We want a benchtop carousel autosampler for titration. Food, water and pharma labs load it in the evening and expect results in the morning, so it has to run a whole rack alone next to their titrator, which controls it over USB. We sell through lab dealers, about 1,500 a year. It's an upper-middle product: reliability comes before the last bit of cost, but it can't be lavish. Dealers' technicians do the service, so the electronics and the drives must come out without stripping the machine.

It takes 27 glass beakers of 80 mL (35 mm across, 108 tall) on a rack that lifts off in one piece. The rack has to carry 8 kg, also loaded on one side only, and turn at 20 degrees a second. The head carries 1 kg and travels at 25 mm/s. It holds a 12 mm pH electrode and a conductivity cell, both with NS 14.5 cones, and an M6 dosing tip, and it stirs at up to 3,000 rpm. Everything that was wetted gets rinsed before the next sample, and a beaker must not overflow with 60 mL of sample and 10 mL of titrant in it. Keep it within 470 mm wide, 620 deep without the hoses behind, and 800 high with its cables, and under 15 kg with empty beakers. Leave room for a second head and a second pump later.

Expect spilt acids, alkalis and alcohol; a tipped beaker mustn't reach the drive or the boards. Supply is an outside 24 V adapter, with no mains inside, and the machine may draw 50 W. The user needs a stop that cuts the motors without software, and the head may never press harder than 150 N. It must pass IEC 61010-1. We assemble in house and have a small machine shop with printers; outside firms do castings, rubber, boards, sheet metal, extrusions, coating, plastics and gears.

# The design

**What the rack and head have to stand**

The 8 kg can all lie on one half of the rack. On a ring of 182 mm radius its centre is then 2 x 182 / pi = 116 mm out, which gives 80 N x 0.116 = 9.3 N m. The head with its load weighs under 2 kg, about 20 N. If it jams on a beaker, the lift's push comes on top, at 182 mm. I hold that push to 85 N, so 105 N add 19 N m, and the rack's bearings see 28 N m.

**One ring of beakers**

27 beakers on one ring of 182 mm radius stand 42.3 mm apart, which leaves 6.7 mm between holes of 35.6. The rack is then 420 mm across and the base 423, inside the 470 allowed. Two rings would make a smaller rack, but the head would need a third driven axis to reach both. With one ring it only goes up and down. The tower stands behind the rack, since one in the middle would stop the rack from lifting off.

**Turning by whole steps**

Bringing 8 kg at 182 mm (0.27 kg m²) to 20 degrees a second in 0.1 s takes 0.9 N m. A 42 mm stepper gives 0.33 N m running, so direct drive fails. A T2.5 belt from 24 to 162 teeth gives 6.75 to 1 and about 2 N m, and 200 x 6.75 / 27 is exactly 50 full steps a beaker. The 2.8 N m peak pulls 43 N in the belt.

The stainless spindle runs in two 6005 bearings, 36 mm between centres. The 28 N m load them with about 780 N each, little for that size. A wave spring takes out their play. A slotted disc on the pulley passes a light barrier, and one wide slot marks home.

**A rack that goes back one way**

The tray rests on a hub whose edge is 80 mm from the axis, so a one-sided load centred at 116 mm would tip it. A spigot, 70 mm across and 55 tall, holds it level. A rib in the tray's cup runs down a V-notch in the spigot and turns the rack into line, then two unequal pins take the torque. If the rib misses, the rack stands 29 mm high and its code magnets are out of their sensor's reach.

**Raising the head without a brake**

A belt lift would drop the head when the power goes. A Tr8x2 screw with an acetal nut, at an efficiency near 0.36, can't be driven backwards. Its stepper is limited by resistors to 0.075 N m: 2 pi x 0.36 x 0.075 / 0.002 = 85 N, whatever the firmware asks. At 25 mm/s it still gives 43 N.

The stroke is 184 mm. At the bottom the propeller is 14 mm off the beaker's floor; at the top the rinse collar, which hangs 13 mm lower than the propeller, clears the beakers by 22 mm while the rack is lifted over its spigot. The carriage runs on a 12 mm profile rail inside an extruded column. The head's slider wraps round a fixed front cover, so the screw stays shielded.

**Three probes in a 32.6 mm mouth**

Set upright, a 22 mm propeller 9.5 mm off centre would reach 20.5 mm, past the glass at 16.3. So the seats lean 2.8 degrees: the tools spread at the head, where their cones need room, and gather in the beaker. The seats are in a PP insert, because chemicals reach them. The plate round it is aluminium, since it carries the load. The stirrer's shaft is 6 mm steel under a PTFE coat; with 93 mm free and a rigid chuck its first critical speed is above 20,000 rpm.

**Rinsing inside the beaker**

Spraying at a separate wash station would cost a place and let the probes drip on the way. Instead a collar hangs under the head on two rods. Its cone catches a mouth 2 mm off and rests on it while the probes go on down 102 mm, of 106.5 available. As they rise, six 0.6 mm jets spray them, down to the propeller's foot. The rods are 163 mm long for that; 125 would leave the jets 38 mm above it. At 0.2 L/min for 102 / 25 = 4.1 s that is 13.6 mL.

**A metal floor under a plastic skin**

A load-bearing moulded base would creep and let tower and rack drift apart. Here a 2 mm stainless chassis carries the rack drive and the tower's pillars, and the PBT shell covers it. The shell's deck is held between pillars and tower plate, which stiffens the floor. A spill meets the tray's 14 mm rim first, then the dish. The hub's skirt overlaps the dish's collar by 23 mm, with a V-ring inside, and a rubber seal closes the cable way in the tower.

**Boards, leads and the stop**

The main board stands in a drawer at the rear. No wire crosses the turning joint. Motor, lamp and sensor leads have plugs with six, five and four ways, so none fits a header that would harm it. Tubes and probe cables arch over the tower and run down its back in clips. The power key clears a latch and so cuts the 24 V of both steppers and both accessory ports without the controller. Only a start button at the rear, between the sockets, sets the latch again. A key that toggled could restore power at a hasty second press, with a hand under the head.

**Processes for 1,500 a year**

That number pays for moulds where shapes are large or hollow: shell, hub and cap in glass-filled PBT, tray and rack plate in PP. Ribs and posts replace thick sections, and walls have draft. Column, cover, slider and pump case are sawn from 6063 extrusions; screw ports in the column and the case save brackets. Sheet metal is laser-cut, with press nuts for its threads. Bearing seats are turned or milled in 6061. Motors, rail, screw, pump, stirrer drive, sensors and glassware are bought.

**Building and service**

The rack drive is built on its own plate and screwed in from below on two dowels; the shell closes over it, then come flange and hub. The tower is built aside and bolted down, all leads are plugged into the board, and its drawer goes in; probes, pump and rack follow. In service the drawer slides out still plugged in. The belt is tensioned from below with nothing removed. To take the drive out, hub, flange and V-ring come off first, because flange and ring are wider than the hole in the dish, and its two leads are unplugged and freed from their saddles on the chassis.

**The brief, checked**

- 27 beakers, rack off in one piece, cones, M6 tip, USB: met.
- A whole rack alone overnight: not shown. It takes 27 x 13.6 = 367 mL of solvent, and an endurance run with the titrator is still to be done.
- Rack, 8 kg at 20 degrees a second: met by calculation for drive and bearings; hub and tray under a one-sided load are to be tested. Only holding current keeps the rack's place.
- Head, 1 kg at 25 mm/s: met, 43 N against 20.
- Stirring at 3,000 rpm: met by the bought drive, rated 3,000 rpm and 4 W; the propeller takes about 1,000 x 50³ x 0.022⁵ = 0.6 W.
- Overflow: to be tested. The lowered probes displace about 212 mm² x 70 mm = 15 mL, so 60 + 10 mL stand like 85 in a beaker that holds 88, about 4 mm under its rim, and the stirrer moves them. After the rinse 83.6 mL remain and leave only 4 free of the beaker's 88, so the pump's real flow must be measured.
- Rinse: to be tested. With the collar at its lowest, the jets are level with the propeller's foot and 21 mm below the probes' tips, so all that was wetted passes them. The 83.6 mL then stand 100 mm high in the glass and the jets 116, so the propeller is 16 mm clear of the sample when the rinse ends. With rods and rinse pipe 38 mm shorter it would still be in it. Whether six jets clean every side is for the test to show.
- Width 423 mm: met. Depth 561 mm, over the tube holder behind the tower: met.
- Height: the tower is 557 mm. The cables arch to 650 with the head 68 mm below its top and should stay near 720 with the head up; to be tested.
- Mass: 12.3 kg with beakers, an estimate to be weighed.
- 150 N limit: to be tested. The screw's 85 N and 20 N of weight make 105, which leaves 45 for a slicker screw or the motor's momentum at a sudden stop. Resistors for 0.105 N m would let the screw push with 119 N and leave only 11.
- Spills, 50 W and IEC 61010-1: to be tested. The tower plate is bare aluminium, which alkali eats, so it must be coated like the column. Whether the PBT shell stands strong alkali is open too.
- Stop without software: met by the circuit. The key only cuts, however often it is pressed; the start button at the rear restores.
- Service: met for the main board and the rack drive, missed for the lift's motor and the key's board. The rack drive needs hub, flange and V-ring off, but with its plate that is 4 + 3 + 7 = 14 screws, and shell and tower stay on. The lift's motor comes out only with the tower unbolted and its plate removed. It must be a 35 mm one, 28 long, on a mount as narrow and with a plug in its lead, to pass between the column's screw ports, 36 mm apart, once the cap is off and the front cover pushed up; its pull at full speed is to be tested, and the plug still needs a place in the column that a hand can reach. The key's board comes out only with the shell, and so with hub and tower off; it needs a hatch in the chassis below it.
- Second head and pump: met as room, with a dock ready for the pump. The tower plate has no holes for a second column, and stirrer and pump use both ports, so a second head needs a new plate, a second cable way in the shell's deck and a board with more drivers and ports.
- Cost: not costed; parts and moulds must be priced for 1,500 a year before release.

A jam at 105 N, push and weight together, 53 mm from the slider, puts up to 5.6 N m on the head's joint. Two screws at 2.2 kN on an 8.4 mm high face keep it shut to 4,400 x 8.4 / 6 = 6.2 N m, or 117 N; with 20 N of weight, a push of 97 N could just begin to open it. That is little in hand on an assumed preload, so both faces must be masked from paint and the preload measured.

Two weak spots remain. The hub flange's three screws, also at 2.2 kN, keep its joint with the spindle shut to 6,600 x 14 / 4 = 23 N m, so a jam on a one-sided load, 28 N m, opens it a little. They must become M5, set 1 mm further in: at the same stress that gives 10,700 x 14 / 4 = 37 N m. And the lift's end blocks have only about 1 mm of wall between bearing seat and sensor threads; the screws reach 4 mm in, so the 6.3 mm holes must be made shallower.

**Still a lift motor shut in its tower**

What I ask for above, under service and elsewhere, isn't yet in the model that follows. It holds up the release.

design.py (build123d, millimetres) builds the pieces and their assembly, and ends with product, the parts list, where each made piece names the folder of its shop programs. Its other words: bodies: what moves as one, the first standing still; joins: how the copies of a body hold; joints: a tree, each at 0 in the pose drawn; stops: copies that meet at the end of a range; couples: gears, screws, belts and cables; followers: pushed along until they touch; cables: drawn only; order: each copy with the way it comes from, and how far; show: about six seconds of the product at work; in_place: wound, tied or threaded where it sits; carries: the load of its use; yearly: how many are made in a year; spec: the ratings, loads, sizes and flows of such a product; aside: pushed off its place meanwhile; drives: what moves each axis; tools: tool points with their payload; unit: two parts of one bought reducer or screw. Part 1 of 4:

FILE: design.py
"""Carousel titration autosampler: 27 beakers of 80 mL on a turning rack, one tower with a lifting head, one rinse pump."""

import functools
import math
from collections import namedtuple

from build123d import *


X, Y, Z = Vector(1, 0, 0), Vector(0, 1, 0), Vector(0, 0, 1)
UPRIGHT = (Align.CENTER, Align.CENTER, Align.MIN)
PITCH = {3: 0.5, 4: 0.7, 5: 0.8, 6: 1}
CLEAR = {3: 3.4, 4: 4.5, 5: 5.5}
CLINCH_HOLE, STANDOFF_HOLE = 5.4, 4.2
EDGE_BREAK = 0.3


def polar(r, angle):
    return r * math.cos(math.radians(angle)), r * math.sin(math.radians(angle))


def corners(x, y, about=(0, 0)):
    return [(about[0] + i * x, about[1] + j * y) for j in (-1, 1) for i in (-1, 1)]


def lean(height, angle=1):
    return height * math.tan(math.radians(angle))


# Base. The rack turns about z; the power key is the middle of the front.
BASE_Z, DECK_Z, WALL = 12, 99, 3
BASE_R, SIDE_Y, REAR_Y, NOTCH_X = 211.5, 187, 313, 131.5
BOWL_AT, BOWL_Z, BOWL_R, DISH_SLOPE = 163, 81, 63, 12
NECK_R, NECK_Z, NECK_HOLE = 72, 122, 32  # raised collar under the hub
KEY_Z, KEY_SIZE, KEY_FLOOR, KEY_HOLE = 57, 32, -209.2, 15
LABEL_X, LABEL_HEIGHT, LABEL_DEPTH = -95, 31, 0.3
INSIDE_R, RIM_R = WALL / 2, 1  # where two walls meet; less under the rim, whose acute corner would fill to a lump
WINDOW_X, WINDOW_Z, WINDOW_LEAN = 68, 52, 4  # window of the board's drawer; the mould's halves shut along its edges
SHELL_BOSSES = [polar(BOWL_AT, 30 + 60 * k) for k in range(6)]
SPACER_LENGTH, CHASSIS_T, CHASSIS_GAP = 50, 2, 0.6
FLOOR_Z = BASE_Z + CHASSIS_T
BOSS_Z = FLOOR_Z + SPACER_LENGTH
FEET = [(-157, -112), (157, -112), (-96, 262), (96, 262)]
BRACKET_T = 1.5

# Rack drive: it stands on a plate of its own, which comes out from below with belt, motor and light barrier
DRIVE_T, DRIVE_R, DRIVE_ARM, DRIVE_LAP, NUT_ACCESS = 4, 105, (140, 51), 14, 46
DRIVE_SCREWS = [polar(DRIVE_R + DRIVE_LAP / 2, 60 * k) for k in range(1, 6)] + [(DRIVE_ARM[0] + DRIVE_LAP / 2, y) for y in (-40, 40)]
DRIVE_DOWELS = [polar(DRIVE_R + DRIVE_LAP / 2, a) for a in (90, 270)]
DOWEL_D, DOWEL_HOLE, DOWEL_REAMED = 4, 4.2, 4.02  # its hole in sheet, and its reamed slip fit
SPINDLE_D, SPINDLE_NECK, SPINDLE_Z, SPINDLE_TOP, LOCKNUT_H = 25, 30, 11, 139, 10.5
SEAT_D, BEARING_W, LOWER_BEARING_Z, UPPER_BEARING_Z = 47, 12, 24, 60
HOUSING_D, HOUSING_TOP, HOUSING_BORE, WAVE_T = 70, 73, 42, 0.6
HOUSING_SCREWS = [polar(29.5, 45 + 90 * k) for k in range(4)]
HOUSING_DOWELS = [polar(29.5, a) for a in (90, 270)]
BEARING_FIT = 0.02  # interference of a pressed ring, on the diameter
BELT_PITCH, BIG_TEETH, SMALL_TEETH, BELT_LINE = 2.5, 162, 24, 0.27  # T2.5, good for 72 N on the small pulley against 43; the cords lie BELT_LINE outside the tips
GROOVE_W, GROOVE_DEPTH, GROOVE_FLANK, HOB_MODULE = 1.83, 1, 18, 0.8  # T2.5 groove, which opens outward; the hob cuts it deeper, and the belt rides on the tips
BIG_R, SMALL_R = (n * BELT_PITCH / math.tau - BELT_LINE for n in (BIG_TEETH, SMALL_TEETH))
PULLEY_Z, PULLEY_W, PULLEY_WEB, PULLEY_RIM, PULLEY_HUB_D = 66, 12, 4, 6, 39
PULLEY_HUB_Z, SHOULDER_Z = PULLEY_Z + PULLEY_W - PULLEY_WEB, 88
KEY_W, KEY_H, KEY_LENGTH, KEYSEAT_DEPTH, KEYWAY_TO = 8, 7, 12, 4, 15.8  # DIN 6885 A 8 x 7
BELT_W, BELT_BACK, BELT_Z, MOTOR_X = 10, 0.6, 67, 109.7  # MOTOR_X suits a belt of 192 teeth
GAUGE_AT, GAUGE_HOLE = (74, -32), 10  # under the middle of a span: the belt is plucked through it
MOTOR_SIZE, MOTOR_LENGTH, MOTOR_PILOT, MOTOR_SHAFT = 42, 40, 22, 24  # NEMA 17
MOTOR_HOLES = corners(15.5, 15.5)
RACK_MOTOR_Z, SMALL_PULLEY_Z = 56, 59
HAT_W, HAT_IN, HAT_OUT, HAT_T, HAT_SLOT = 46, 27, 48, 2, 6
HAT_NUTS = corners(12, 40)
DISC_D, DISC_T, DISC_NOTCH, DISC_Z = 150, 0.5, 6, PULLEY_Z + PULLEY_W
DISC_SCREWS = [polar(30, 60 + 120 * k) for k in range(3)]
DISC_DOWEL = (50, 0)
FORK_R, FORK_T, FORK_HOLES = 85, 6, (-4, 4)
FORK_BRACKET = dict(width=18, foot=34, height=DISC_Z + 10 - BASE_Z)
FORK_FEET, FORK_OFFSET = (14, 26), 2.5
FLANGE_D, FLANGE_Z, FLANGE_T = 70, 135, 10
FLANGE_SCREWS = [polar(9.5, 120 * k) for k in range(3)]
HUB_SCREWS = [polar(26, 45 + 90 * k) for k in range(4)]
FLANGE_DOWEL, HUB_DOWELS = polar(10, 60), [polar(26, a) for a in (0, 195)]
HUB_DOWEL_HOLE, HUB_SLOT_PLAY = DOWEL_D + 0.05, 1
CODE_R, CODE_BOSS_Z, CODE_HOLES, CODE_FLANGE = 55, 111, (-9, 9), 3
FOUR_CORE = 3.4  # the leads of key and lamp, 4 x 0.14 mm2
LEAD_GRIP_GAP, KEY_RUN_R, KEY_RUN_Z = 2.6, 184, 75
CODE_GRIPS = [Pos(0, 92, 88), Pos(20, 132, 76)]  # pairs of ribs under the dish, in which a lead along y is wedged
KEY_GRIPS = [Rot(0, 0, a) * Pos(KEY_RUN_R, 0, KEY_RUN_Z) * Rot(0, 0, 180) for a in range(250, 110, -32)]
FLOOR_RUNS = {"rack motor": [(66, 30, 120), (42, 70, 110), (30, 135, 90)],  # x, y and heading of a lead's saddles; the last is on the chassis
              "rack sensor": [(-44, -76, 146), (-88, -8, 91), (-57, 67, 44), (-30, 135, 90)]}

# Hub and rack
HUB_D, HUB_Z, TRAY_Z = 162, 99, 148
SPIGOT_D, SPIGOT_H, SPIGOT_PLAY, SPIGOT_WALL, SPIGOT_LEAN = 70, 55, 0.15, 3.2, 0.55
CUP_FLARE, CUP_FLARE_H, CUP_H = 6, 10, 61  # the flared mouth finds the spigot from 7 aside
NOTCH_W, NOTCH_ZS, NOTCH_MOUTH, CUP_RIB_Z = 4, (24, 34), 36, 26  # the spigot's notch catches the cup's rib from two places away
DRIVE_PIN_R, DRIVE_PIN_H, DRIVE_PINS = 68, 7, {60: 8, 260: 10}  # angle: diameter
RACK_D, TRAY_RIM, PLATE_Z, PLATE_RIM = 420, 14, 219, 13
PLACES, PLACE_R, PLACE_D = 27, 182, 35.6
POCKET_D, POCKET_H, POCKET_MOUTH, FIN_H = 35.5, 3, 46.6, 10.5
POST_R, POST_TOP, POST_D, POST_WALL, POST_BOSS = 128, 204, 22, 2.5, 7.2
POSTS = [polar(POST_R, k * 360 / PLACES) for k in range(0, PLACES, 3)]  # one at every third place: the rack plate is right whichever way it fits
TRAY_RINGS, TRAY_RIB_H = (88, 100, 112, 144, 156), 13
CODE_MAGNETS, CODE_MAGNET_D, CODE_MAGNET_T = [polar(CODE_R, a) for a in (20, 100, 220)], 15, 5
BEAKER_D, BEAKER_H, BEAKER_WALL, BEAKER_FLOOR, SAMPLE_H = 35, 108, 1.2, 2, 74

# Tower. Its pieces are drawn about the lead screw's axis.
TOWER_X, SCREW_Y, HEAD_Y = -38, 277, 178
HEAD_ANGLE = math.degrees(math.atan2(HEAD_Y, TOWER_X))
LIFT_DOWN, LIFT_UP = 116, 68
TOWER_PLATE_W, TOWER_PLATE_D, TOWER_PLATE_T = 172, 102, 7
TOWER_PLATE_Y = REAR_Y - TOWER_PLATE_D / 2
PILLAR_D, PILLAR_NECK, PILLARS = 16, 10, corners(77, 36)
CABLE_WAY, SEAL_SQUEEZE, SEAL_KERB = (51, 22), 0.4, 3.5
COLUMN_W, COLUMN_D, COLUMN_SIDE, COLUMN_BACK, COLUMN_TOP = 56, 72, 2.5, 5, 540
COLUMN_Z = DECK_Z + TOWER_PLATE_T
BACK_Y, INSIDE_Y = COLUMN_D / 2, COLUMN_D / 2 - COLUMN_BACK
PORTS, PORT_R = corners(22, 27), 4
COLUMN_DOWELS = [(x, BACK_Y - COLUMN_BACK / 2) for x in (-9, 9)]
COVER_W, COVER_T, COVER_Y, COVER_SUNK, COVER_PLAY, COVER_SIDE_PLAY = 45, 3, -40, 3, 0.5, 0.25
CAP_H, CAP_FRONT, CAP_WALL, CAP_R = 17, -42.5, 2.3, 6
CAP_WELL_D, CAP_WELL_FLOOR, CAP_WELL_WALL = 8, 2.5, 1.8  # counterbore DIN 974 for M4
LENS_Z, LENS_H, LENS_END = 5.5, 7, -22
LENS_LIP, LENS_RELIEF = 1.1, 0.8  # behind a lip at the window's ends is room for the stub of the lens's gate
LAMP_Z, LAMP_Y, LAMP_SIZE, LAMP_HOLES, LAMP_HEADER = 4, -12, (38, 36), [(-13, 2), (13, 2)], (0, 13)

# Lift
RAIL_Z, RAIL_LENGTH, RAIL_W, RAIL_H = 218, 245, 12, 8  # MGN12
RAIL_HOLES = [10 + 25 * k for k in range(10)]
RAIL_SCREWS = RAIL_HOLES[:5] + RAIL_HOLES[7:]  # the two under the block stay empty
BLOCK_Z, BLOCK_H, BLOCK_HOLES, BLOCK_THREAD = 365, 13, corners(10, 10), 3.5
BLOCK_Y = INSIDE_Y - BLOCK_H
CARRIER_W, BRIDGE_Z, BRIDGE_T, CARRIER_FRONT, CARRIER_REAR, CARRIER_R = 30, 385, 12, 8, 5, 6.2
CARRIER_FRONT_Z, CARRIER_REAR_Z = (327, 428), (330, 410)
NUT_D, NUT_FLANGE, NUT_HOLES = 10.2, 3.5, [(-8, 0), (8, 0)]
FLAG_Y, FLAG_TOP = -18, 409
END_T, END_FRONT, END_SEAT, END_BEARING, BUFFER_T, BUFFER_Y = 12, -15, 16, 5, 3, 15.5
LOWER_END_Z = CARRIER_REAR_Z[0] - LIFT_DOWN - BUFFER_T - END_T
UPPER_END_Z = CARRIER_REAR_Z[1] + LIFT_UP + BUFFER_T
END_FLOOR = END_T - 2 * END_BEARING
KEEPERS, BACK_SCREWS = [(-11, 0), (11, 0)], (-8, 8)
LIFT_MOTOR_Z, MOUNT_T, MOUNT_D, COUPLING_Z, SCREW_Z = 152, 8, 44, 164, 178
COUPLING_SCREWS = [(2, 4), (1.5, 21)]  # the flat that each set screw bears on, and its height
EYE_HOLES, EYE_RISE, EYE_H, EYE_FRONT, EYE_WINDOW = [(-6, -18), (6, -18)], 8, 12, -36, 9  # the beaker sensor, on two spacers
EYE_FOOT = LIFT_MOTOR_Z + MOUNT_T + EYE_RISE
EYE_Z = EYE_FOOT + EYE_H / 2  # the tray's rim lies 19 degrees under its lens, outside its beam of 10
SIDE_RUN, LAMP_RUN_Y, SENSOR_RUN_Y, SADDLE_ZS = MOTOR_SIZE / 2 + 1.8, 2, -6, (270, 420)  # the leads run down the column's side walls
SADDLE_H, SADDLE_LENGTH = COLUMN_W / 2 - COLUMN_SIDE - SIDE_RUN, 12
SEAL_HOLES = [((0, 0), 4), ((SIDE_RUN, LAMP_RUN_Y), FOUR_CORE), ((-SIDE_RUN, LAMP_RUN_Y), 3), ((-SIDE_RUN, SENSOR_RUN_Y), 3)]

# Head
SLIDER_Z, SLIDER_H, SLIDER_Y, SLIDER_WEB_Y, SLIDER_GAP = 298, 160, -46, -32, 0.7
SLIDER_WALL = COVER_Y - SLIDER_GAP - SLIDER_Y
CHANNEL_W, CHANNEL_DEPTH, SLIDER_SCREWS = 12, 1.5, (335, 420)
HEAD_D, HEAD_NECK, UPPER_Z, UPPER_T, LOWER_Z, LOWER_T = 60, 54, 400, 9, 281, 10
HEAD_BACK = SCREW_Y + SLIDER_Y - HEAD_Y
HEAD_SCREWS, HEAD_DOWELS = (-9.2, 9.2), (-20, 20)
INSERT_D, INSERT_NECK, INSERT_STEP, INSERT_PLAY, LOCK_Z, LOCK_LENGTH = 40, 37, 3, 0.1, 6, 12
SEAT_Z = UPPER_Z + UPPER_T
RODS, ROD_D, ROD_SUNK, ROD_BOSS_D, ROD_BOSS_H = [(-18, 39), (18, 39)], 6, 5.5, 10, 2.5
SLEEVE_D, SLEEVE_H, SLEEVE_SPIGOT, SLEEVE_BORE, ROD_CAP_H, ROD_CAP_SUNK = 14, 36, 10, 6.3, 12, 6
ROD_Z = LOWER_Z + LOWER_T + ROD_BOSS_H - ROD_SUNK
ROD_LENGTH = SEAT_Z + SLEEVE_H + ROD_CAP_SUNK - ROD_Z
COLLAR_D, COLLAR_Z, COLLAR_BORE = 40, 270, (32.6, 34.6)  # hung so low that the jets reach the propeller's foot
COLLAR_MOUTH, COLLAR_SEAT, COLLAR_SEAT_Z, COLLAR_NECK = 39, BEAKER_D + 0.4, 3, 38
COLLAR_H = LOWER_Z + LOWER_T - COLLAR_Z
COLLAR_FLANGE_D, COLLAR_FLANGE_T, GALLERY_D, GALLERY_H, JETS, JET_D, JET_DIP = 55, 2.5, 51, 2, 6, 0.6, 35
WELD_BEVEL = 1.2
COLLAR_TRAVEL = UPPER_Z - LOWER_Z - LOWER_T - ROD_BOSS_H
PIPE_AT, PIPE_D, PIPE_WALL, PIPE_TOP, PIPE_BOSS_D, PIPE_THREAD = polar(23.3, 153), 4, 1, 460, 8, 7.5
SEAT_D_TOP, SEAT_TAPER, PROBE_LEAN = 14.5, 0.1, 2.8  # NS 14.5 taper seats, 1 to 10
# Each seat's place, and the way it leans. Fully lowered, probes and propeller stay 1.8 off the beaker's wall and off each other.
PROBES = {"electrode": (polar(9.8, 227), 195), "sensor": (polar(10.4, -17), -68), "stirrer": (polar(9.5, 111), 115)}
DOSING, DOSING_D = (polar(14.2, 46), 20), 6  # M6 fitting
STIRRER_TOP, STIRRER_D, SHAFT_D, SHAFT_TOP, SHAFT_END, SHAFT_SPIGOT = 129, 19, 6, -12, -119, 3.5
SHAFT_FLAT, SHAFT_FLAT_LENGTH = 2, 8  # the chuck drives it by this flat
PROPELLER_D, PROPELLER_H = 22, 7
HEAD_LENGTH, PLUG_LENGTH, RING_H, ELECTRODE_NECK, SENSOR_NECK = 41, 53, 9, 27, 15

# Side holder and lines
HOLDER_Z, HOLDER_H, HOLDER_W, HOLDER_FOOT, HOLDER_WALL = 471.5, 22.5, 26, 4.5, 2.5
HOLDER_X, HOLDER_Y = (26, 83), 59
TUBES, TUBE_D = [(44.5, HOLDER_Y), (69.5, HOLDER_Y)], 18
HOLDER_SCREWS = [(15, 471.5), (15, 479.5)]
BUNDLE, BUNDLE_R, CLIP_X, CLIP_ZS = (-3, 45.5), 8.5, 14, (135, 520)
WRAP_Y, WRAP_Z, WRAP_LEAN, WRAP_H = 42, 584, 14, 30

# Pump
PUMP_SIZE, PUMP_Z, PUMP_Y, FRAME_H, FRAME_WALL, CASE_SIZE, CASE_LENGTH, SHROUD_H = 76, 61, 211, 14, 2.5, 74, 70, 23
PUMP_END, CASE_WALL = 2 * FRAME_H + CASE_LENGTH, 2
PUMP_SCREWS, PUMP_MAGNETS = corners(31, 31), (-27, 27)
TEE_STEM, TEE_BAR, TEE_DEPTH = 7, (29, 5), 9
GATE_WELL_D, GATE_WELL_DEPTH, FRAME_GATE_R = 8, 0.6, 12  # frame and shroud lie face to face, and each has a well for the stub of the other's sprue
BARBS, PUMP_FIXINGS, GROMMET_AT = [(-11, -9), (11, -9)], [(-16, 12), (16, 12)], (0, 28)
DOCK_X, DOCK_Y = NOTCH_X + 3, PUMP_Y + PUMP_END / 2
DOCK = dict(width=102, foot=25, height=86)
DOCK_HOLES = [(-35, 16), (35, 16)]
PEGS, PEG_RISE, PEG_LENGTH = (-24, 24), 20, 5  # the pump hangs on two headed pegs; its magnets draw it flat
KEYHOLE_D, KEYHOLE_SLOT, KEYHOLE_DROP = 10, 5, 8
DOCK_PEGS = [(x, PUMP_Z + PEG_RISE - BASE_Z + BRACKET_T) for x in PEGS]
PUMP_X = DOCK_X + PUMP_SIZE / 2

# Boards
BOARD_T, BOARD_SIZE, BOARD_Y, BOARD_Z, BOARD_HOLES = 1.6, (124, 100), 255, BASE_Z + 10, corners(57, 45)
HEADERS = {"lift sensor": (-50, 16), "beaker sensor": (-35, 16), "lamp": (-20, 16), "lift motor": (-50, -6), "rack motor": (50, -6),
           "rack sensor": (-16, -44), "key": (0, -44), "rack code": (16, -44)}
HEADER_H, PLUG_H, HEADER_PITCH = 7, 10, 2.5  # JST XH
SIGNAL_WAYS, LAMP_WAYS, MOTOR_WAYS = 4, 5, 6  # each pin-out has its own number of ways, so a lead fits no header that would harm it
MOTOR_LEADS = ["lift motor", "rack motor"]
INLET_X, USB_X, PORT_XS, SOCKET_Y, SOCKET_AXIS = -42, -18, (14, 38), 52, 6.5
START_X, START_CAP, START_REACH = -2.5, 6, 5  # the start button, in the widest gap between the sockets
SOCKET_LEGS = ([(INLET_X + x, back, 1.6) for x, back in ((0, 13.7), (0, 7.7), (-4.7, 10.7))] + [(USB_X + x, 10.3, 2.3) for x in (-6, 6)]
               + [(x, 4.7, 2.3) for x in PORT_XS] + [(START_X + x, 5, 1.3) for x in (-2.5, 2.5)])
PANEL_Y, PANEL, PANEL_HOLES = 309, dict(width=128, foot=108, height=37), [(-40, 54), (40, 54)]
KEY_BOARD_SIZE, KEY_BOARD_HOLES, KEY_HEADER, KEY_STANDOFF = (36, 34), [(-12, 0), (12, 0)], (0, 12), 6
KEY_BOARD_Y = KEY_FLOOR + WALL + KEY_STANDOFF  # it is screwed to the wall that carries the key


# ---------------------------------------------------------------- sketches and holes

Bore = namedtuple("Bore", "at along d depth tap thread sink", defaults=(0, 0, 0))


def tapped(at, along, m, thread):
    """A blind thread, drilled three pitches deeper."""
    return Bore(Vector(at), along, m - PITCH[m], thread + 3 * PITCH[m], m, thread)


def tapped_through(at, along, m, thickness):
    return Bore(Vector(at), along, m - PITCH[m], thickness, m, thickness)


def countersunk(at, along, m, thickness):
    """Clearance hole for an ISO 10642 screw."""
    return Bore(Vector(at), along, CLEAR[m], thickness, sink=2.24 * m)


def plain(at, along, d, depth):
    return Bore(Vector(at), along, d, depth)


def drill(holes):
    for hole in holes:
        with Locations(Plane(hole.at, z_dir=hole.along)):
            Cylinder(hole.d / 2, hole.depth, align=UPRIGHT, mode=Mode.SUBTRACT)
            if hole.tap:
                Cylinder(hole.tap / 2, hole.thread, align=UPRIGHT, mode=Mode.SUBTRACT)
            if hole.sink:
                Cone(hole.sink / 2, 0, hole.sink / 2, align=UPRIGHT, mode=Mode.SUBTRACT)


def profile(*points, plane=Plane.XZ):
    """A polygon; on the usual plane, a half section (r, z) to revolve."""
    with BuildSketch(plane) as sketch:
        Polygon(*points, align=None)
    return sketch.sketch


def oblong(x0, x1, y0, y1, r=0, plane=Plane.XY):
    with BuildSketch(plane) as sketch:
        with Locations(((x0 + x1) / 2, (y0 + y1) / 2)):
            RectangleRounded(x1 - x0, y1 - y0, r) if r else Rectangle(x1 - x0, y1 - y0)
    return sketch.sketch


def square(size, r=0, z=0):
    return oblong(-size / 2, size / 2, -size / 2, size / 2, r, Plane.XY.offset(z))


def circles(places, d, z=0):
    with BuildSketch(Plane.XY.offset(z)) as sketch:
        with Locations(*places):
            Circle(d / 2)
    return sketch.sketch


def near(shapes, *points):
    return [min(shapes, key=lambda s: (s.center() - Vector(p)).length) for p in points]


def cones(places, z, d0, d1, height, mode=Mode.ADD):
    """Drafted bosses or pockets, d0 across at z and d1 at z + height."""
    with Locations(*[(x, y, z) for x, y in places]):
        Cone(d0 / 2, d1 / 2, height, align=UPRIGHT, mode=mode)


def rib(length, root, tip, z_root, z_tip, start=0):
    """A drafted rib along x."""
    with BuildPart() as part:
        for z, t in ((z_root, root), (z_tip, tip)):
            add(oblong(start + (root - t) / 2, start + length - (root - t) / 2, -t / 2, t / 2, plane=Plane.XY.offset(z)))
        loft(ruled=True)
    return part.part


def cornered_room(outline, screws, boss_r, height, wall):
    """The drafted room in a moulding, less a boss round each screw, which joins the walls of its corner. All its inside corners are rounded."""
    with BuildPart() as room:
        with BuildSketch() as plan:
            add(outline)
            with Locations(*[(x + math.copysign(boss_r, x), y + math.copysign(boss_r, y)) for x, y in screws]):
                RectangleRounded(4 * boss_r, 4 * boss_r, boss_r, mode=Mode.SUBTRACT)
            rounded = plan.edges().filter_by(GeomType.CIRCLE).vertices()
            fillet([v for v in plan.vertices() if v not in rounded], 0.65 * wall)
        extrude(amount=height, taper=1)
        fillet(room.edges().group_by(Axis.Z)[-1], wall / 2)
    return room.part


def angle_section(width, foot, height, t=BRACKET_T):
    """A bent L, to extrude along x: the upright stands on y = 0, the foot runs to +y."""
    with BuildSketch(Plane.YZ.offset(-width / 2)) as sketch:
        Polygon((0, 0), (foot, 0), (foot, t), (t, t), (t, height), (0, height), align=None)
        fillet(near(sketch.vertices(), (0, 0)), 2 * t)
        fillet(near(sketch.vertices(), (t, t)), t)
    return sketch.sketch


def turned(*points):
    with BuildPart() as part:
        revolve(profile(*points))
    return part.part


def ring(inside, outside, height):
    return turned((inside / 2, 0), (outside / 2, 0), (outside / 2, height), (inside / 2, height))


# ---------------------------------------------------------------- base

def base_outline(inset, z=0, r=3, notch_r=3):
    """Half round in front, straight behind, with a notch for a pump in each rear corner."""
    side, notch = BASE_R - inset, NOTCH_X - inset
    with BuildSketch(Plane.XY.offset(z)) as sketch:
        with BuildLine():
            ThreePointArc((-side, 0), (0, -side), (side, 0))
            right = [(side, 0), (side, SIDE_Y - inset), (notch, SIDE_Y - inset), (notch, REAR_Y - inset)]
            Polyline(*right, *[(-x, y) for x, y in reversed(right)])
        make_face()
        inner = [(x, SIDE_Y - inset) for x in (-notch, notch)]
        fillet([v for v in sketch.vertices() if v.Y > 1 and v not in near(sketch.vertices(), *inner)], r)
        fillet(near(sketch.vertices(), *inner), notch_r)
    return sketch.sketch


def trough(depth):
    """Half section of what lies above the dish, or above its underside: a slope from the collar into a round gutter."""
    r, centre = BOWL_R + depth, Vector(BOWL_AT, BOWL_Z + BOWL_R)
    foot, low, lip = (centre + Vector(*polar(r, a)) for a in (270 - DISH_SLOPE, 290, 325))
    inner = NECK_R - 12
    with BuildSketch(Plane.XZ) as sketch:
        with BuildLine():
            ThreePointArc(foot, low, lip)
            Polyline(lip, (inner, lip.Y), (inner, foot.Y + lean(foot.X - inner, DISH_SLOPE)), foot)
        make_face()
    return sketch.sketch


def neck(wall):
    cones([(0, 0)], BOWL_Z, 2 * (NECK_R - wall) + 2, 2 * (NECK_R - wall) - 1, NECK_Z - wall - BOWL_Z)


def base_body():
    """The base as one solid."""
    with BuildPart() as body:
        extrude(base_outline(0, BASE_Z), DECK_Z - BASE_Z, taper=1)
        fillet(body.edges().group_by(Axis.Z)[-1], 1.2)
        revolve(trough(0), mode=Mode.SUBTRACT)
        neck(0)
        fillet(near(body.edges().filter_by(GeomType.CIRCLE), (-NECK_R, 0, DECK_Z)), INSIDE_R)
    return body.part


@functools.cache
def base_room():
    """The room inside the base. It is drawn smaller and grown again, which rounds every corner between wall, deck and dish."""
    inset, foot = WALL + RIM_R, BASE_Z - WALL
    with BuildPart() as room:
        extrude(base_outline(inset - lean(WALL), foot, 2, 3 + RIM_R), DECK_Z - inset - foot, taper=1)
        revolve(trough(inset), mode=Mode.SUBTRACT)
        offset(amount=RIM_R, kind=Kind.ARC)
        neck(WALL)
        fillet(room.edges().group_by(Axis.Z)[-1], INSIDE_R)
    return room.part


def socket_window():
    top = WINDOW_X - lean(WINDOW_Z - BASE_Z, WINDOW_LEAN)
    return profile((-WINDOW_X, BASE_Z), (WINDOW_X, BASE_Z), (top, WINDOW_Z), (-top, WINDOW_Z), plane=Plane.XZ.offset(-REAR_Y))


KEY_HOLES = [countersunk((x, KEY_FLOOR, KEY_Z + z), Y, 3, WALL + 1) for x, z in KEY_BOARD_HOLES]  # under the key's mat


def make_base_shell():
    with BuildPart() as label:
        extrude(oblong(LABEL_X, 0, KEY_Z - LABEL_HEIGHT / 2, KEY_Z + LABEL_HEIGHT / 2, 2, Plane.XZ.offset(BASE_R - 40)), 45)
        revolve(profile((0, BASE_Z), (BASE_R - LABEL_DEPTH, BASE_Z), (BASE_R - LABEL_DEPTH - lean(DECK_Z - BASE_Z), DECK_Z), (0, DECK_Z)), mode=Mode.SUBTRACT)
    with BuildPart() as ribs:
        revolve(profile((BOWL_AT - 0.7, BOSS_Z + 3), (BOWL_AT + 0.7, BOSS_Z + 3), (BOWL_AT + 0.9, BOWL_Z - 2), (BOWL_AT - 0.9, BOWL_Z - 2)))
        cones(SHELL_BOSSES, BOSS_Z, 9.5, 10, BOWL_Z - 2 - BOSS_Z)
        for x in (-1, 1):
            with Locations(Pos(x * (NOTCH_X - 30), SIDE_Y + 10) * Rot(0, 0, 90)):
                add(rib(REAR_Y - SIDE_Y - 12.5, 1.8, 1.4, DECK_Z - 2, DECK_Z - 14))
        with Locations(*[grip * Rot(0, 0, a) for grip in CODE_GRIPS + KEY_GRIPS for a in (0, 180)]):
            add(rib(6, 1.8, 1.4, 12, -5, LEAD_GRIP_GAP / 2))
        for x, _ in KEY_BOARD_HOLES:  # two pads behind the key, for its board's standoffs
            for z, half in ((KEY_Z - 4, 3.3), (DECK_Z - WALL, 3.8)):
                add(oblong(x - half, x + half, -BASE_R + WALL + 0.3, KEY_FLOOR + WALL + lean(z - KEY_Z, 0.55), plane=Plane.XY.offset(z)))
            loft(ruled=True)
        revolve(trough(WALL / 2), mode=Mode.SUBTRACT)
    with BuildPart() as shell:
        add(base_body())
        add(base_room(), mode=Mode.SUBTRACT)
        add(ribs.part)
        cones([(x, CODE_R) for x in CODE_HOLES], CODE_BOSS_Z, 5, 5.3, NECK_Z - 2 - CODE_BOSS_Z)
        drill([plain((x, CODE_R, CODE_BOSS_Z), Z, 1.8, 7) for x in CODE_HOLES])
        cones(SHELL_BOSSES, BOSS_Z, 5, 4.75, BOWL_Z - WALL - BOSS_Z, Mode.SUBTRACT)
        extrude(circles([(0, 0)], NECK_HOLE, NECK_Z), -WALL, mode=Mode.SUBTRACT)
        extrude(circles([(x, TOWER_PLATE_Y + y) for x, y in PILLARS], PILLAR_NECK + 1, DECK_Z), -WALL, mode=Mode.SUBTRACT)
        extrude(cable_way(Pos(TOWER_X, SCREW_Y, DECK_Z)), -WALL, mode=Mode.SUBTRACT)
        extrude(socket_window(), 2 * WALL, dir=-Y, mode=Mode.SUBTRACT)
        add(label.part, mode=Mode.SUBTRACT)
        key = Plane((0, KEY_FLOOR, KEY_Z), X, -Y)
        extrude(oblong(-KEY_SIZE / 2, KEY_SIZE / 2, -KEY_SIZE / 2, KEY_SIZE / 2, 1.5, key), WALL, mode=Mode.SUBTRACT)
        drill([plain(key.origin, Y, KEY_HOLE, WALL)] + KEY_HOLES)
    return shell.part


def cable_way(place, grow=0):
    x, y = (size / 2 + grow for size in CABLE_WAY)
    return oblong(-x, x, -y, y, 3.5 + grow, Plane(place))


# Where the brackets stand on the drive plate and the chassis
MOTOR_BRACKET_AT = Pos(MOTOR_X, 0, BASE_Z)
FORK_BRACKET_AT = Pos(FORK_T / 2, -FORK_R - FORK_OFFSET, BASE_Z) * Rot(0, 0, -90)
PANEL_AT = Pos(0, PANEL_Y, FLOOR_Z) * Rot(0, 0, 180)
DOCKS_AT = [Pos(side * DOCK_X, DOCK_Y, BASE_Z - BRACKET_T) * Rot(0, 0, side * 90) for side in (1, -1)]


def spots(place, points):
    return [tuple((place * Pos(x, y)).position)[:2] for x, y in points]


HAT_FIXINGS = spots(MOTOR_BRACKET_AT, HAT_NUTS)
FORK_FIXINGS = spots(FORK_BRACKET_AT, [(0, y) for y in FORK_FEET])
PANEL_FIXINGS = spots(PANEL_AT, PANEL_HOLES)
DOCK_FIXINGS = [p for place in DOCKS_AT for p in spots(place, DOCK_HOLES)]
BOARD_FIXINGS = spots(Pos(0, BOARD_Y), BOARD_HOLES)
PILLAR_FIXINGS = spots(Pos(0, TOWER_PLATE_Y), PILLARS)
VENTS = [(x, 186) for x in range(-60, 61, 10)]


def drive_outline(grow):
    """The opening in the chassis, or grown by its lap the drive plate."""
    r, half = DRIVE_R + grow, DRIVE_ARM[1] + grow
    with BuildSketch() as sketch:
        Circle(r)
        add(oblong(0, DRIVE_ARM[0] + grow, -half, half, 4 + grow))
        fillet(near(sketch.vertices(), *[(math.sqrt(r ** 2 - half ** 2), y) for y in (-half, half)]), 6)
    return sketch.sketch


def make_chassis():
    with BuildPart() as chassis:
        with BuildSketch():
            add(base_outline(WALL + CHASSIS_GAP, r=4, notch_r=4))
            add(drive_outline(0), mode=Mode.SUBTRACT)
            for places, d in ((FEET + DOCK_FIXINGS + DRIVE_SCREWS, CLINCH_HOLE), (SHELL_BOSSES + PANEL_FIXINGS, CLEAR[4]), (PILLAR_FIXINGS, CLEAR[5]), (DRIVE_DOWELS, DOWEL_HOLE)):
                with Locations(*places):
                    Circle(d / 2, mode=Mode.SUBTRACT)
            with Locations(*VENTS):
                SlotOverall(30, 3, rotation=90, mode=Mode.SUBTRACT)
        extrude(amount=CHASSIS_T)
    return chassis.part


DRIVE_PIN_SEATS = [plain((x, y, DRIVE_T), -Z, DOWEL_D, DRIVE_T) for x, y in DRIVE_DOWELS]


def make_drive_plate(drilled=True):
    """Two dowels place it on the chassis. The motor's bracket slides on its slots, so the belt is tensioned from below with nothing taken off."""
    with BuildPart() as plate:
        with BuildSketch():
            add(drive_outline(DRIVE_LAP))
            for places, d in (([(0, 0)], NUT_ACCESS), ([GAUGE_AT], GAUGE_HOLE), (FORK_FIXINGS, CLINCH_HOLE), (DRIVE_SCREWS, CLEAR[4]), (HOUSING_SCREWS, CLEAR[5]), (HOUSING_DOWELS, DOWEL_HOLE)):
                with Locations(*places):
                    Circle(d / 2, mode=Mode.SUBTRACT)
            with Locations(*HAT_FIXINGS):
                SlotCenterToCenter(HAT_SLOT, CLEAR[4], mode=Mode.SUBTRACT)
        extrude(amount=DRIVE_T)
        drill(DRIVE_PIN_SEATS if drilled else [])
    return plate.part


def make_socket_panel():
    """Its long foot is a drawer: the main board stands on it, and slides out to the rear."""
    axis = BOARD_Z + BOARD_T + SOCKET_AXIS - FLOOR_Z
    with BuildPart() as panel:
        extrude(angle_section(**PANEL), PANEL["width"], dir=X)
        extrude(circles(PANEL_HOLES, CLINCH_HOLE), BRACKET_T, mode=Mode.SUBTRACT)
        extrude(circles(spots(Pos(0, PANEL_Y - BOARD_Y), BOARD_HOLES), STANDOFF_HOLE), BRACKET_T, mode=Mode.SUBTRACT)
        with BuildSketch(Plane.XZ):
            with Locations(*[(-x, axis) for x in PORT_XS]):
                Circle(7, mode=Mode.ADD)
            with Locations((-START_X, axis)):
                Circle(START_CAP / 2 + 0.5)
            with Locations((-INLET_X, axis)):
                Circle(6)
            with Locations((-USB_X, axis)):
                RectangleRounded(14, 13, 1.5)
        extrude(amount=-BRACKET_T, mode=Mode.SUBTRACT)
    return panel.part


def make_fork_bracket():
    with BuildPart() as bracket:
        extrude(angle_section(**FORK_BRACKET), FORK_BRACKET["width"], dir=X)
        extrude(circles([(0, y) for y in FORK_FEET], CLEAR[4]), BRACKET_T, mode=Mode.SUBTRACT)
        drill([plain((x, 0, z), Y, STANDOFF_HOLE, BRACKET_T) for x, z in FORK_NUTS])
    return bracket.part


FORK_NUTS = [(-FORK_OFFSET, DISC_Z + DISC_T / 2 - BASE_Z + z) for z in FORK_HOLES]


def make_dock_plate():  # magnetic stainless, for the pump's magnets
    with BuildPart() as plate:
        extrude(angle_section(**DOCK), DOCK["width"], dir=X)
        extrude(circles(DOCK_HOLES, CLEAR[4]), BRACKET_T, mode=Mode.SUBTRACT)
        drill([plain((x, 0, z), Y, STANDOFF_HOLE, BRACKET_T) for x, z in DOCK_PEGS])
    return plate.part


def make_power_key():
    """A rubber mat with a raised key; its plunger stands 0.8 off the switch."""
    with BuildPart() as key:
        extrude(square(KEY_SIZE - 1, 1.2), 1)
        extrude(square(12, 1.5, 1), 0.8, taper=10)
        cones([(0, 0)], -3.2, 3, 3.5, 3.2)
    return key.part


def make_pillar():
    """The shell's deck is held between its shoulder and the tower plate, so that the deep shell stiffens the chassis under the tower."""
    r, neck, shoulder = PILLAR_D / 2, PILLAR_NECK / 2, PILLAR_H - WALL
    with BuildPart() as pillar:
        revolve(profile((0, 0), (r - 0.5, 0), (r, 0.5), (r, shoulder), (neck, shoulder), (neck, PILLAR_H - 0.5), (neck - 0.5, PILLAR_H), (0, PILLAR_H)))
        drill(PILLAR_THREADS)
    return pillar.part


PILLAR_H = DECK_Z - FLOOR_Z
PILLAR_THREADS = [tapped((0, 0, 0), Z, 5, 11), tapped((0, 0, PILLAR_H), -Z, 5, 11)]


def board_blank(size, holes, d):
    with BuildPart() as board:
        with BuildSketch():
            RectangleRounded(*size, 2)
            with Locations(*holes):
                Circle(d / 2, mode=Mode.SUBTRACT)
        extrude(amount=BOARD_T)
    return board.part


def make_main_board():
    with BuildPart() as board:
        add(board_blank(BOARD_SIZE, BOARD_HOLES, 3.2))
        drill([plain((x, SOCKET_Y - back, 0), Z, d, BOARD_T) for x, back, d in SOCKET_LEGS])
    return board.part


def make_key_board():
    return board_blank(KEY_BOARD_SIZE, KEY_BOARD_HOLES, 3.2)


def make_lamp_board():
    return board_blank(LAMP_SIZE, LAMP_HOLES, 2.7)


# ---------------------------------------------------------------- rack drive

HOUSING_H, HOUSING_STEPS = HOUSING_TOP - BASE_Z, (LOWER_BEARING_Z + BEARING_W - BASE_Z, UPPER_BEARING_Z - BASE_Z)
SHIM_Z = UPPER_BEARING_Z + BEARING_W
HOUSING_HOLES = [tapped((x, y, 0), Z, 5, 10) for x, y in HOUSING_SCREWS]
HOUSING_PINS = [plain((x, y, 0), Z, DOWEL_D, 9) for x, y in HOUSING_DOWELS]


def make_bearing_housing():
    """A 6005 bearing goes in from each end; the spindle's wave spring draws both against the shoulder between them."""
    r, seat, bore, (low, high) = HOUSING_D / 2, (SEAT_D - BEARING_FIT) / 2, HOUSING_BORE / 2, HOUSING_STEPS
    with BuildPart() as housing:
        revolve(profile((seat + 0.5, 0), (r - 0.5, 0), (r, 0.5), (r, HOUSING_H - 0.5), (r - 0.5, HOUSING_H), (seat + 0.5, HOUSING_H),
                        (seat, HOUSING_H - 0.5), (seat, high), (bore, high), (bore, low), (seat, low), (seat, 0.5)))
        drill(HOUSING_HOLES + HOUSING_PINS)
    return housing.part


SPINDLE_LENGTH, JOURNAL_LENGTH = SPINDLE_TOP - SPINDLE_Z, SHOULDER_Z - SPINDLE_Z
SPINDLE_THREAD, RELIEF_W, RELIEF_D = 10.5, 2, 22.8  # M25 x 1.5 for the locknut
SLIDE_D, TIGHT_D, SLIDE_LENGTH = SPINDLE_D - 0.01, SPINDLE_D + 0.01, UPPER_BEARING_Z - 1 - SPINDLE_Z  # h6 and k6
KEYSEAT_Z = (PULLEY_HUB_Z + SHOULDER_Z) / 2
SPINDLE_HOLES = [tapped((x, y, SPINDLE_LENGTH), -Z, 4, 8) for x, y in FLANGE_SCREWS]
SPINDLE_PINS = [plain((*FLANGE_DOWEL, SPINDLE_LENGTH), -Z, DOWEL_D, 7)]


def make_spindle():
    """It is pressed into the upper bearing while a sleeve backs the inner ring. The lower bearing follows, and slides, so that the wave spring can preload both."""
    r, slide, tight, neck = SPINDLE_D / 2, SLIDE_D / 2, TIGHT_D / 2, SPINDLE_NECK / 2
    with BuildPart() as spindle:
        revolve(profile((0, 0), (r - 1, 0), (r, 1), (r, SPINDLE_THREAD), (RELIEF_D / 2, SPINDLE_THREAD), (RELIEF_D / 2, SPINDLE_THREAD + RELIEF_W),
                        (slide, SPINDLE_THREAD + RELIEF_W), (slide, SLIDE_LENGTH), (tight, SLIDE_LENGTH + 0.5), (tight, JOURNAL_LENGTH), (neck, JOURNAL_LENGTH),
                        (neck, SPINDLE_LENGTH - 1), (neck - 1, SPINDLE_LENGTH), (0, SPINDLE_LENGTH)))
        with BuildSketch(Plane((r - KEYSEAT_DEPTH, 0, KEYSEAT_Z - SPINDLE_Z), Z, X)):
            SlotOverall(KEY_LENGTH, KEY_W)
        extrude(amount=KEYSEAT_DEPTH, mode=Mode.SUBTRACT)
        drill(SPINDLE_HOLES + SPINDLE_PINS)
    return spindle.part


def toothed(radius, teeth, depth, z=0):
    floor, mouth = GROOVE_W / 2 - lean(depth, GROOVE_FLANK), GROOVE_W / 2
    with BuildSketch(Plane.XY.offset(z)) as sketch:
        Circle(radius)
        with PolarLocations(radius, teeth):
            Polygon((-depth, -floor), (0, -mouth), (0, mouth), (-depth, floor), align=None, mode=Mode.SUBTRACT)
    return sketch.sketch


PULLEY_BORE = TIGHT_D + 0.03
PULLEY_HUB = (PULLEY_HUB_Z - PULLEY_Z, SHOULDER_Z - PULLEY_Z)
PULLEY_HOLES = [tapped_through((x, y, PULLEY_W), -Z, 3, PULLEY_WEB) for x, y in DISC_SCREWS]
PULLEY_PINS = [plain((*DISC_DOWEL, PULLEY_W), -Z, DOWEL_D, PULLEY_WEB)]
PULLEY_RECESS = 2 * round(BIG_R - PULLEY_RIM)


def make_large_pulley():
    low, high = PULLEY_HUB
    bore = PULLEY_BORE / 2
    with BuildPart() as pulley:
        extrude(toothed(BIG_R, BIG_TEETH, 2.25 * HOB_MODULE), PULLEY_W)
        extrude(circles([(0, 0)], PULLEY_RECESS), PULLEY_W - PULLEY_WEB, mode=Mode.SUBTRACT)
        extrude(circles([(0, 0)], PULLEY_HUB_D, low), high - low)
        revolve(profile((0, low), (bore, low), (bore, high - 0.6), (bore + 0.6, high), (0, high)), mode=Mode.SUBTRACT)
        extrude(oblong(0, KEYWAY_TO, -KEY_W / 2, KEY_W / 2), high, mode=Mode.SUBTRACT)
        drill(PULLEY_HOLES + PULLEY_PINS)
    return pulley.part


def make_code_disc():
    """One notch a beaker; the wide one is home."""
    with BuildPart() as disc:
        with BuildSketch():
            Circle(DISC_D / 2)
            for k in range(PLACES):
                with Locations(Rot(0, 0, -90 - HEAD_ANGLE + k * 360 / PLACES) * Pos(DISC_D / 2, 0)):
                    Rectangle(2 * DISC_NOTCH, 2 if k else 4, mode=Mode.SUBTRACT)
            Circle(PULLEY_HUB_D / 2 + 0.1, mode=Mode.SUBTRACT)
            add(circles([DISC_DOWEL], DOWEL_D + 0.1), mode=Mode.SUBTRACT)
            with Locations(*DISC_SCREWS):
                Circle(CLEAR[3] / 2, mode=Mode.SUBTRACT)
        extrude(amount=DISC_T)
    return disc.part


HAT_H = RACK_MOTOR_Z - BASE_Z


def make_motor_bracket():
    """The motor hangs under its top; clinch nuts in its feet take the tension screws."""
    t, out = HAT_T, HAT_IN + HAT_T
    half = [(HAT_IN, HAT_H), (HAT_IN, 0), (HAT_OUT, 0), (HAT_OUT, t), (out, t), (out, HAT_H + t)]
    with BuildPart() as bracket:
        with BuildSketch(Plane.YZ) as section:
            Polygon(*half, *[(-y, z) for y, z in reversed(half)], align=None)
            for side in (-1, 1):
                fillet(near(section.vertices(), (side * HAT_IN, 0), (side * out, HAT_H + t)), 2 * t)
                fillet(near(section.vertices(), (side * HAT_IN, HAT_H), (side * out, t)), t)
        extrude(amount=HAT_W / 2, both=True)
        extrude(circles(HAT_NUTS, CLINCH_HOLE), t, mode=Mode.SUBTRACT)
        extrude(circles([(0, 0)], MOTOR_PILOT + 0.3, HAT_H), t, mode=Mode.SUBTRACT)
        extrude(circles(MOTOR_HOLES, CLEAR[3], HAT_H), t, mode=Mode.SUBTRACT)
    return bracket.part


FLANGE_SEAT, FLANGE_BORE, FLANGE_PILOT = SPINDLE_TOP - FLANGE_Z, SPINDLE_NECK + 0.05, 30
FLANGE_HOLES = ([countersunk((x, y, FLANGE_T + 2), -Z, 4, FLANGE_T + 2 - FLANGE_SEAT) for x, y in FLANGE_SCREWS]
                + [tapped_through((x, y, FLANGE_T), -Z, 4, FLANGE_T) for x, y in HUB_SCREWS])
FLANGE_PINS = [plain((*FLANGE_DOWEL, FLANGE_T + 2), -Z, DOWEL_REAMED, FLANGE_T + 2 - FLANGE_SEAT)] + [plain((x, y, FLANGE_T), -Z, DOWEL_D, FLANGE_T) for x, y in HUB_DOWELS]


def make_hub_flange():
    r, seat, pilot = FLANGE_D / 2, FLANGE_BORE / 2, FLANGE_PILOT / 2
    with BuildPart() as flange:
        revolve(profile((0, FLANGE_SEAT), (seat, FLANGE_SEAT), (seat, 0.5), (seat + 0.5, 0), (r - 0.5, 0), (r, 0.5), (r, FLANGE_T - 0.5), (r - 0.5, FLANGE_T),
                        (pilot, FLANGE_T), (pilot, FLANGE_T + 1.5), (pilot - 0.5, FLANGE_T + 2), (0, FLANGE_T + 2)))
        drill(FLANGE_HOLES + FLANGE_PINS)
    return flange.part


# ---------------------------------------------------------------- hub and rack

HUB_H, HUB_RIB_H = TRAY_Z - HUB_Z, 16


def hub_holes():
    """One dowel has a round hole; the other has a slot that points at it, and takes up the moulding's shrinkage."""
    (x0, y0), (x1, y1) = HUB_DOWELS
    with BuildSketch(Plane.XY.offset(HUB_H - WALL)) as sketch:
        for places, d in (([(0, 0)], FLANGE_PILOT + 0.3), (HUB_SCREWS, CLEAR[4]), ([(x0, y0)], HUB_DOWEL_HOLE)):
            with Locations(*places):
                Circle(d / 2)
        with Locations((x1, y1)):
            SlotCenterToCenter(HUB_SLOT_PLAY, HUB_DOWEL_HOLE, rotation=math.degrees(math.atan2(y1 - y0, x1 - x0)))
    return sketch.sketch


def make_hub():
    """The pedestal. Its skirt overlaps the dish's collar. The tall spigot stands over the flange's rim and holds a one-sided load level;
    its notch turns the rack into line, and two pointed pins then drive it."""
    r, top, under, spigot, sleeve = HUB_D / 2, HUB_D / 2 - lean(HUB_H), HUB_H - WALL, SPIGOT_D / 2, FLANGE_D / 2 + 0.2
    tip, draft, bore = HUB_H + SPIGOT_H, lean(SPIGOT_H, SPIGOT_LEAN), SPIGOT_D / 2 - SPIGOT_WALL
    notch = [(NOTCH_W / 2 - 0.1, HUB_H + NOTCH_ZS[0]), (NOTCH_W / 2 + 0.1, HUB_H + NOTCH_ZS[1]), (NOTCH_MOUTH / 2, tip)]
    with BuildPart() as hub:
        with BuildSketch(Plane.XZ) as section:
            Polygon((0, under), (sleeve, under), (sleeve + 0.2, under - HUB_RIB_H), (sleeve + 2, under - HUB_RIB_H), (sleeve + 2.2, under),
                    (top - WALL, under), (r - WALL, 0), (r, 0), (top, HUB_H), (spigot, HUB_H), (spigot - lean(SPIGOT_H - 3, SPIGOT_LEAN), tip - 3),
                    (bore + draft + 0.9, tip), (bore + draft, tip), (bore, HUB_H), (0, HUB_H), align=None)
            fillet(near(section.vertices(), (top - WALL, under), (spigot, HUB_H), (sleeve + 2.2, under)), INSIDE_R)
            fillet(near(section.vertices(), (bore, HUB_H)), 1.2)  # clear of the screws' washers
            fillet(near(section.vertices(), (sleeve, under)), 0.6)  # clear of the flange's rim
        revolve()
        with PolarLocations(0, 10):
            add(rib(r - 2.5 - sleeve - 1, 1.8, 1.3, under + 1, under - HUB_RIB_H + 1, sleeve + 1))
        extrude(profile(*notch, *[(-y, z) for y, z in reversed(notch)], plane=Plane.YZ), spigot, dir=X, mode=Mode.SUBTRACT)
        for angle, d in DRIVE_PINS.items():
            at = [polar(DRIVE_PIN_R, angle)]
            cones(at, HUB_H, d, d - 0.1, WALL)
            cones(at, HUB_H + WALL, d - 0.1, d - 4.5, DRIVE_PIN_H - WALL)
            cones(at, under, d - 4.4, d - 5, 2 * WALL + 1, Mode.SUBTRACT)
        extrude(hub_holes(), WALL, mode=Mode.SUBTRACT)
    return hub.part


POST_H = POST_TOP - TRAY_Z


def pin_slots():
    with BuildSketch() as sketch:
        for angle, d in DRIVE_PINS.items():
            with Locations(polar(DRIVE_PIN_R, angle)):
                SlotOverall(d + 1.3, d + 0.3, rotation=angle)
    return sketch.sketch


CUP_R = SPIGOT_D / 2 + SPIGOT_PLAY
CUP_TOP_R = CUP_R + WALL - lean(CUP_H, SPIGOT_LEAN)


def beaker_pocket():
    """A ring holds the beaker's foot under its hole; four sloping fins lead it in from 7 aside."""
    r, mouth = POCKET_D / 2, POCKET_MOUTH / 2
    with BuildPart() as pocket:
        cones([(0, 0)], 0, POCKET_D + 3.6, POCKET_D + 3.2, POCKET_H + 0.8)
        with PolarLocations(0, 4, 45):
            add(rib(mouth - r + 1, 1.8, 1.4, 0, FIN_H, r + 0.2))
        revolve(profile((0, 0), (r, 0), (r + 0.05, POCKET_H), (mouth, FIN_H), (0, FIN_H)), mode=Mode.SUBTRACT)
    return pocket.part

def make_tray():
    """The beakers stand in its pockets, and it catches what they spill. Its cup centres the rack plate, and nine hollow posts carry it.
    Out of line, the cup's rib rides on the spigot, 29 high: the code sensor then sees no rack, and nothing runs."""
    r, seat, high, throat = RACK_D / 2, CODE_MAGNET_D / 2 + 0.05, CODE_MAGNET_T, CUP_R - lean(CUP_FLARE_H, SPIGOT_LEAN)
    with BuildPart() as tray:
        with BuildSketch(Plane.XZ) as section:
            Polygon((0, 0), (r - 0.5, 0), (r, TRAY_RIM), (r - WALL + 0.5, TRAY_RIM), (r - WALL, WALL), (CUP_R + CUP_FLARE + 1.7, WALL),
                    (throat + WALL, CUP_FLARE_H + 1), (CUP_TOP_R, CUP_H + WALL - 1), (CUP_TOP_R - 1, CUP_H + WALL), (0, CUP_H + WALL), align=None)
            fillet(near(section.vertices(), (r - 0.5, 0)), 2)
            chamfer(near(section.vertices(), (r - WALL, WALL)), 0.4)
            for at in TRAY_RINGS:
                Polygon((at - 1, WALL), (at + 1, WALL), (at + 0.7, WALL + 4), (at - 0.7, WALL + 4), align=None)
        revolve()
        with PolarLocations(0, len(POSTS)):
            add(rib(TRAY_RINGS[-1] + 3 - CUP_R - 1, 2, 1.5, WALL - 1, TRAY_RIB_H, CUP_R + 1))
        revolve(profile((0, 0), (CUP_R + CUP_FLARE, 0), (throat, CUP_FLARE_H), (CUP_TOP_R - WALL, CUP_H), (0, CUP_H)), mode=Mode.SUBTRACT)
        add(rib(5, 2.9, 2.2, CUP_H + 1, CUP_RIB_Z, CUP_R - 4.2))
        with Locations((0, 0, WALL)), PolarLocations(PLACE_R, PLACES):
            add(beaker_pocket())
        cones(POSTS, 0, POST_D, POST_D - 4, POST_H)
        cones(POSTS, 0, POST_D - 2 * POST_WALL, POST_D - 4 - 2 * POST_WALL, POST_H - POST_WALL, Mode.SUBTRACT)
        cones(POSTS, POST_H, POST_BOSS + 4, POST_BOSS + 3.6, 2)
        cones(POSTS, POST_H, POST_BOSS + 0.2, POST_BOSS + 0.8, 2, Mode.SUBTRACT)
        extrude(circles(POSTS, 3.9, POST_H), -POST_WALL, mode=Mode.SUBTRACT)
        with Locations(*[(x, y, WALL) for x, y in CODE_MAGNETS]):  # a lip snaps over each code magnet
            add(turned((seat, 0), (seat + 1.3, 0), (seat + 1.05, high + 1.2), (seat + 0.05, high + 1.2), (seat - 0.25, high + 0.6), (seat - 0.25, high + 0.1), (seat, high - 0.15)))
        extrude(pin_slots(), WALL, mode=Mode.SUBTRACT)
    return tray.part


def make_rack_plate():
    """Its top face is z = 0."""
    r, boss, pilot = RACK_D / 2, POST_TOP - PLATE_Z, CUP_TOP_R + 1
    with BuildPart() as plate:
        with BuildSketch(Plane.XZ) as section:
            Polygon((0, 0), (0, -WALL), (r - WALL - 0.5, -WALL), (r - WALL + 0.3, -PLATE_RIM), (r, -PLATE_RIM), (r - 0.8, 0), align=None)
            fillet(near(section.vertices(), (r - 0.8, 0)), 2)
            for at in (pilot, POST_R + 28):
                Polygon((at - 0.9, -WALL), (at - 0.65, -PLATE_RIM + 2), (at + 0.65, -PLATE_RIM + 2), (at + 0.9, -WALL), align=None)
        revolve()
        with PolarLocations(0, len(POSTS)):
            add(rib(POST_R + 28 - pilot + 0.6, 1.7, 1.3, -WALL + 1, -PLATE_RIM + 3, pilot - 0.3))
        cones(POSTS, boss, POST_BOSS, POST_BOSS + 0.4, -boss - WALL)
        cones(POSTS, boss, 2.8, 2.6, -boss - WALL, Mode.SUBTRACT)
        extrude(circles([polar(PLACE_R, k * 360 / PLACES) for k in range(PLACES)], PLACE_D), -WALL, mode=Mode.SUBTRACT)
    return plate.part


# ---------------------------------------------------------------- tower

TOWER_ON_PLATE = (TOWER_X, SCREW_Y - TOWER_PLATE_Y)
PLATE_TOP_HOLES = [countersunk((x, y, TOWER_PLATE_T), -Z, 5, TOWER_PLATE_T) for x, y in PILLARS]
PLATE_PINS = [plain((x, y, TOWER_PLATE_T), -Z, 3.1, TOWER_PLATE_T) for x, y in spots(Pos(*TOWER_ON_PLATE), COLUMN_DOWELS)]
PLATE_UNDER_HOLES = [countersunk((x, y, 0), Z, 4, TOWER_PLATE_T) for x, y in spots(Pos(*TOWER_ON_PLATE), PORTS)]


def cover_groove():
    with BuildSketch(Plane.XY.offset(TOWER_PLATE_T)) as sketch:
        with Locations((TOWER_ON_PLATE[0], TOWER_ON_PLATE[1] + COVER_Y + COVER_T / 2)):
            SlotOverall(COVER_W + 2 * COVER_SIDE_PLAY + 0.65, COVER_T + 0.4)  # its round ends meet the cover's corners
    return sketch.sketch


def tower_plate_outline():
    return oblong(-TOWER_PLATE_W / 2, TOWER_PLATE_W / 2, -TOWER_PLATE_D / 2, TOWER_PLATE_D / 2, 2)


def make_tower_plate():
    """It spans the rear deck; its right half is free for a second tower."""
    with BuildPart() as plate:
        extrude(tower_plate_outline(), TOWER_PLATE_T)
        chamfer(plate.faces().filter_by(Plane.XY).edges(), EDGE_BREAK)
        extrude(cable_way(Pos(*TOWER_ON_PLATE)), TOWER_PLATE_T, mode=Mode.SUBTRACT)
        extrude(cover_groove(), -COVER_SUNK, mode=Mode.SUBTRACT)
        drill(PLATE_TOP_HOLES + PLATE_PINS + PLATE_UNDER_HOLES)
    return plate.part


SEAL_DEPTH = TOWER_PLATE_T + WALL + 1


def make_cable_seal():
    """It is squeezed into the tower plate and the deck, and grips the four leads, which are threaded before they get their plugs.
    Its top stands above the column's floor, so that a spill runs out of the front slots again."""
    kerb_x, kerb_y = CABLE_WAY[0] / 2 - 0.1, CABLE_WAY[1] / 2 + 3
    with BuildPart() as seal:
        extrude(cable_way(Pos(0, 0), SEAL_SQUEEZE), -SEAL_DEPTH, taper=1)
        chamfer(seal.edges().group_by(Axis.Z)[0], 0.5)
        extrude(oblong(-kerb_x, kerb_x, -kerb_y, kerb_y, 2), SEAL_KERB, taper=1)
        extrude(oblong(-19.5, 19.5, -8.5, 8.5, 2, Plane.XY.offset(-SEAL_DEPTH)), SEAL_DEPTH + 0.5, taper=1, mode=Mode.SUBTRACT)
        drill([plain((*at, SEAL_KERB), -Z, d, SEAL_KERB + SEAL_DEPTH) for at, d in SEAL_HOLES])
    return seal.part


def screw_ports(places, r, core, to):
    """Inside an extrusion being sketched: a round boss at each place, tied to the wall at x = to, and its open port."""
    for x, y in places:
        with Locations((x, y)):
            Circle(r)
        with Locations(((x + math.copysign(to, x)) / 2, y)):
            Rectangle(to - abs(x), 2 * r)
        with Locations(Pos(x, y) * Rot(0, 0, 180 if x > 0 else 0)):
            Circle(core / 2, mode=Mode.SUBTRACT)
            Rectangle(r + 1, core / 2, align=(Align.MIN, Align.CENTER), mode=Mode.SUBTRACT)


def column_section():
    inside = COLUMN_W / 2 - COLUMN_SIDE
    with BuildSketch() as sketch:
        RectangleRounded(COLUMN_W, COLUMN_D, 1)
        add(oblong(-inside, inside, -COLUMN_D, INSIDE_Y), mode=Mode.SUBTRACT)
        add(oblong(-inside, inside, PORTS[-1][1], INSIDE_Y))
        add(oblong(-PORTS[-1][0] + PORT_R, PORTS[-1][0] - PORT_R, 0, INSIDE_Y), mode=Mode.SUBTRACT)
        screw_ports(PORTS, PORT_R, 3.3, inside)
        with Locations((-COLUMN_W / 2, 0), (COLUMN_W / 2, 0)):
            Rectangle(0.6, 0.6, rotation=45, mode=Mode.SUBTRACT)  # the fine line down each side
    return sketch.sketch


COLUMN_H = COLUMN_TOP - COLUMN_Z
BACK_FIXINGS = [(x, z) for z in (LIFT_MOTOR_Z + MOUNT_T / 2, LOWER_END_Z + END_T / 2, UPPER_END_Z + END_T / 2) for x in BACK_SCREWS]
COLUMN_PINS = [plain((x, y, 0), Z, 3, 7) for x, y in COLUMN_DOWELS]
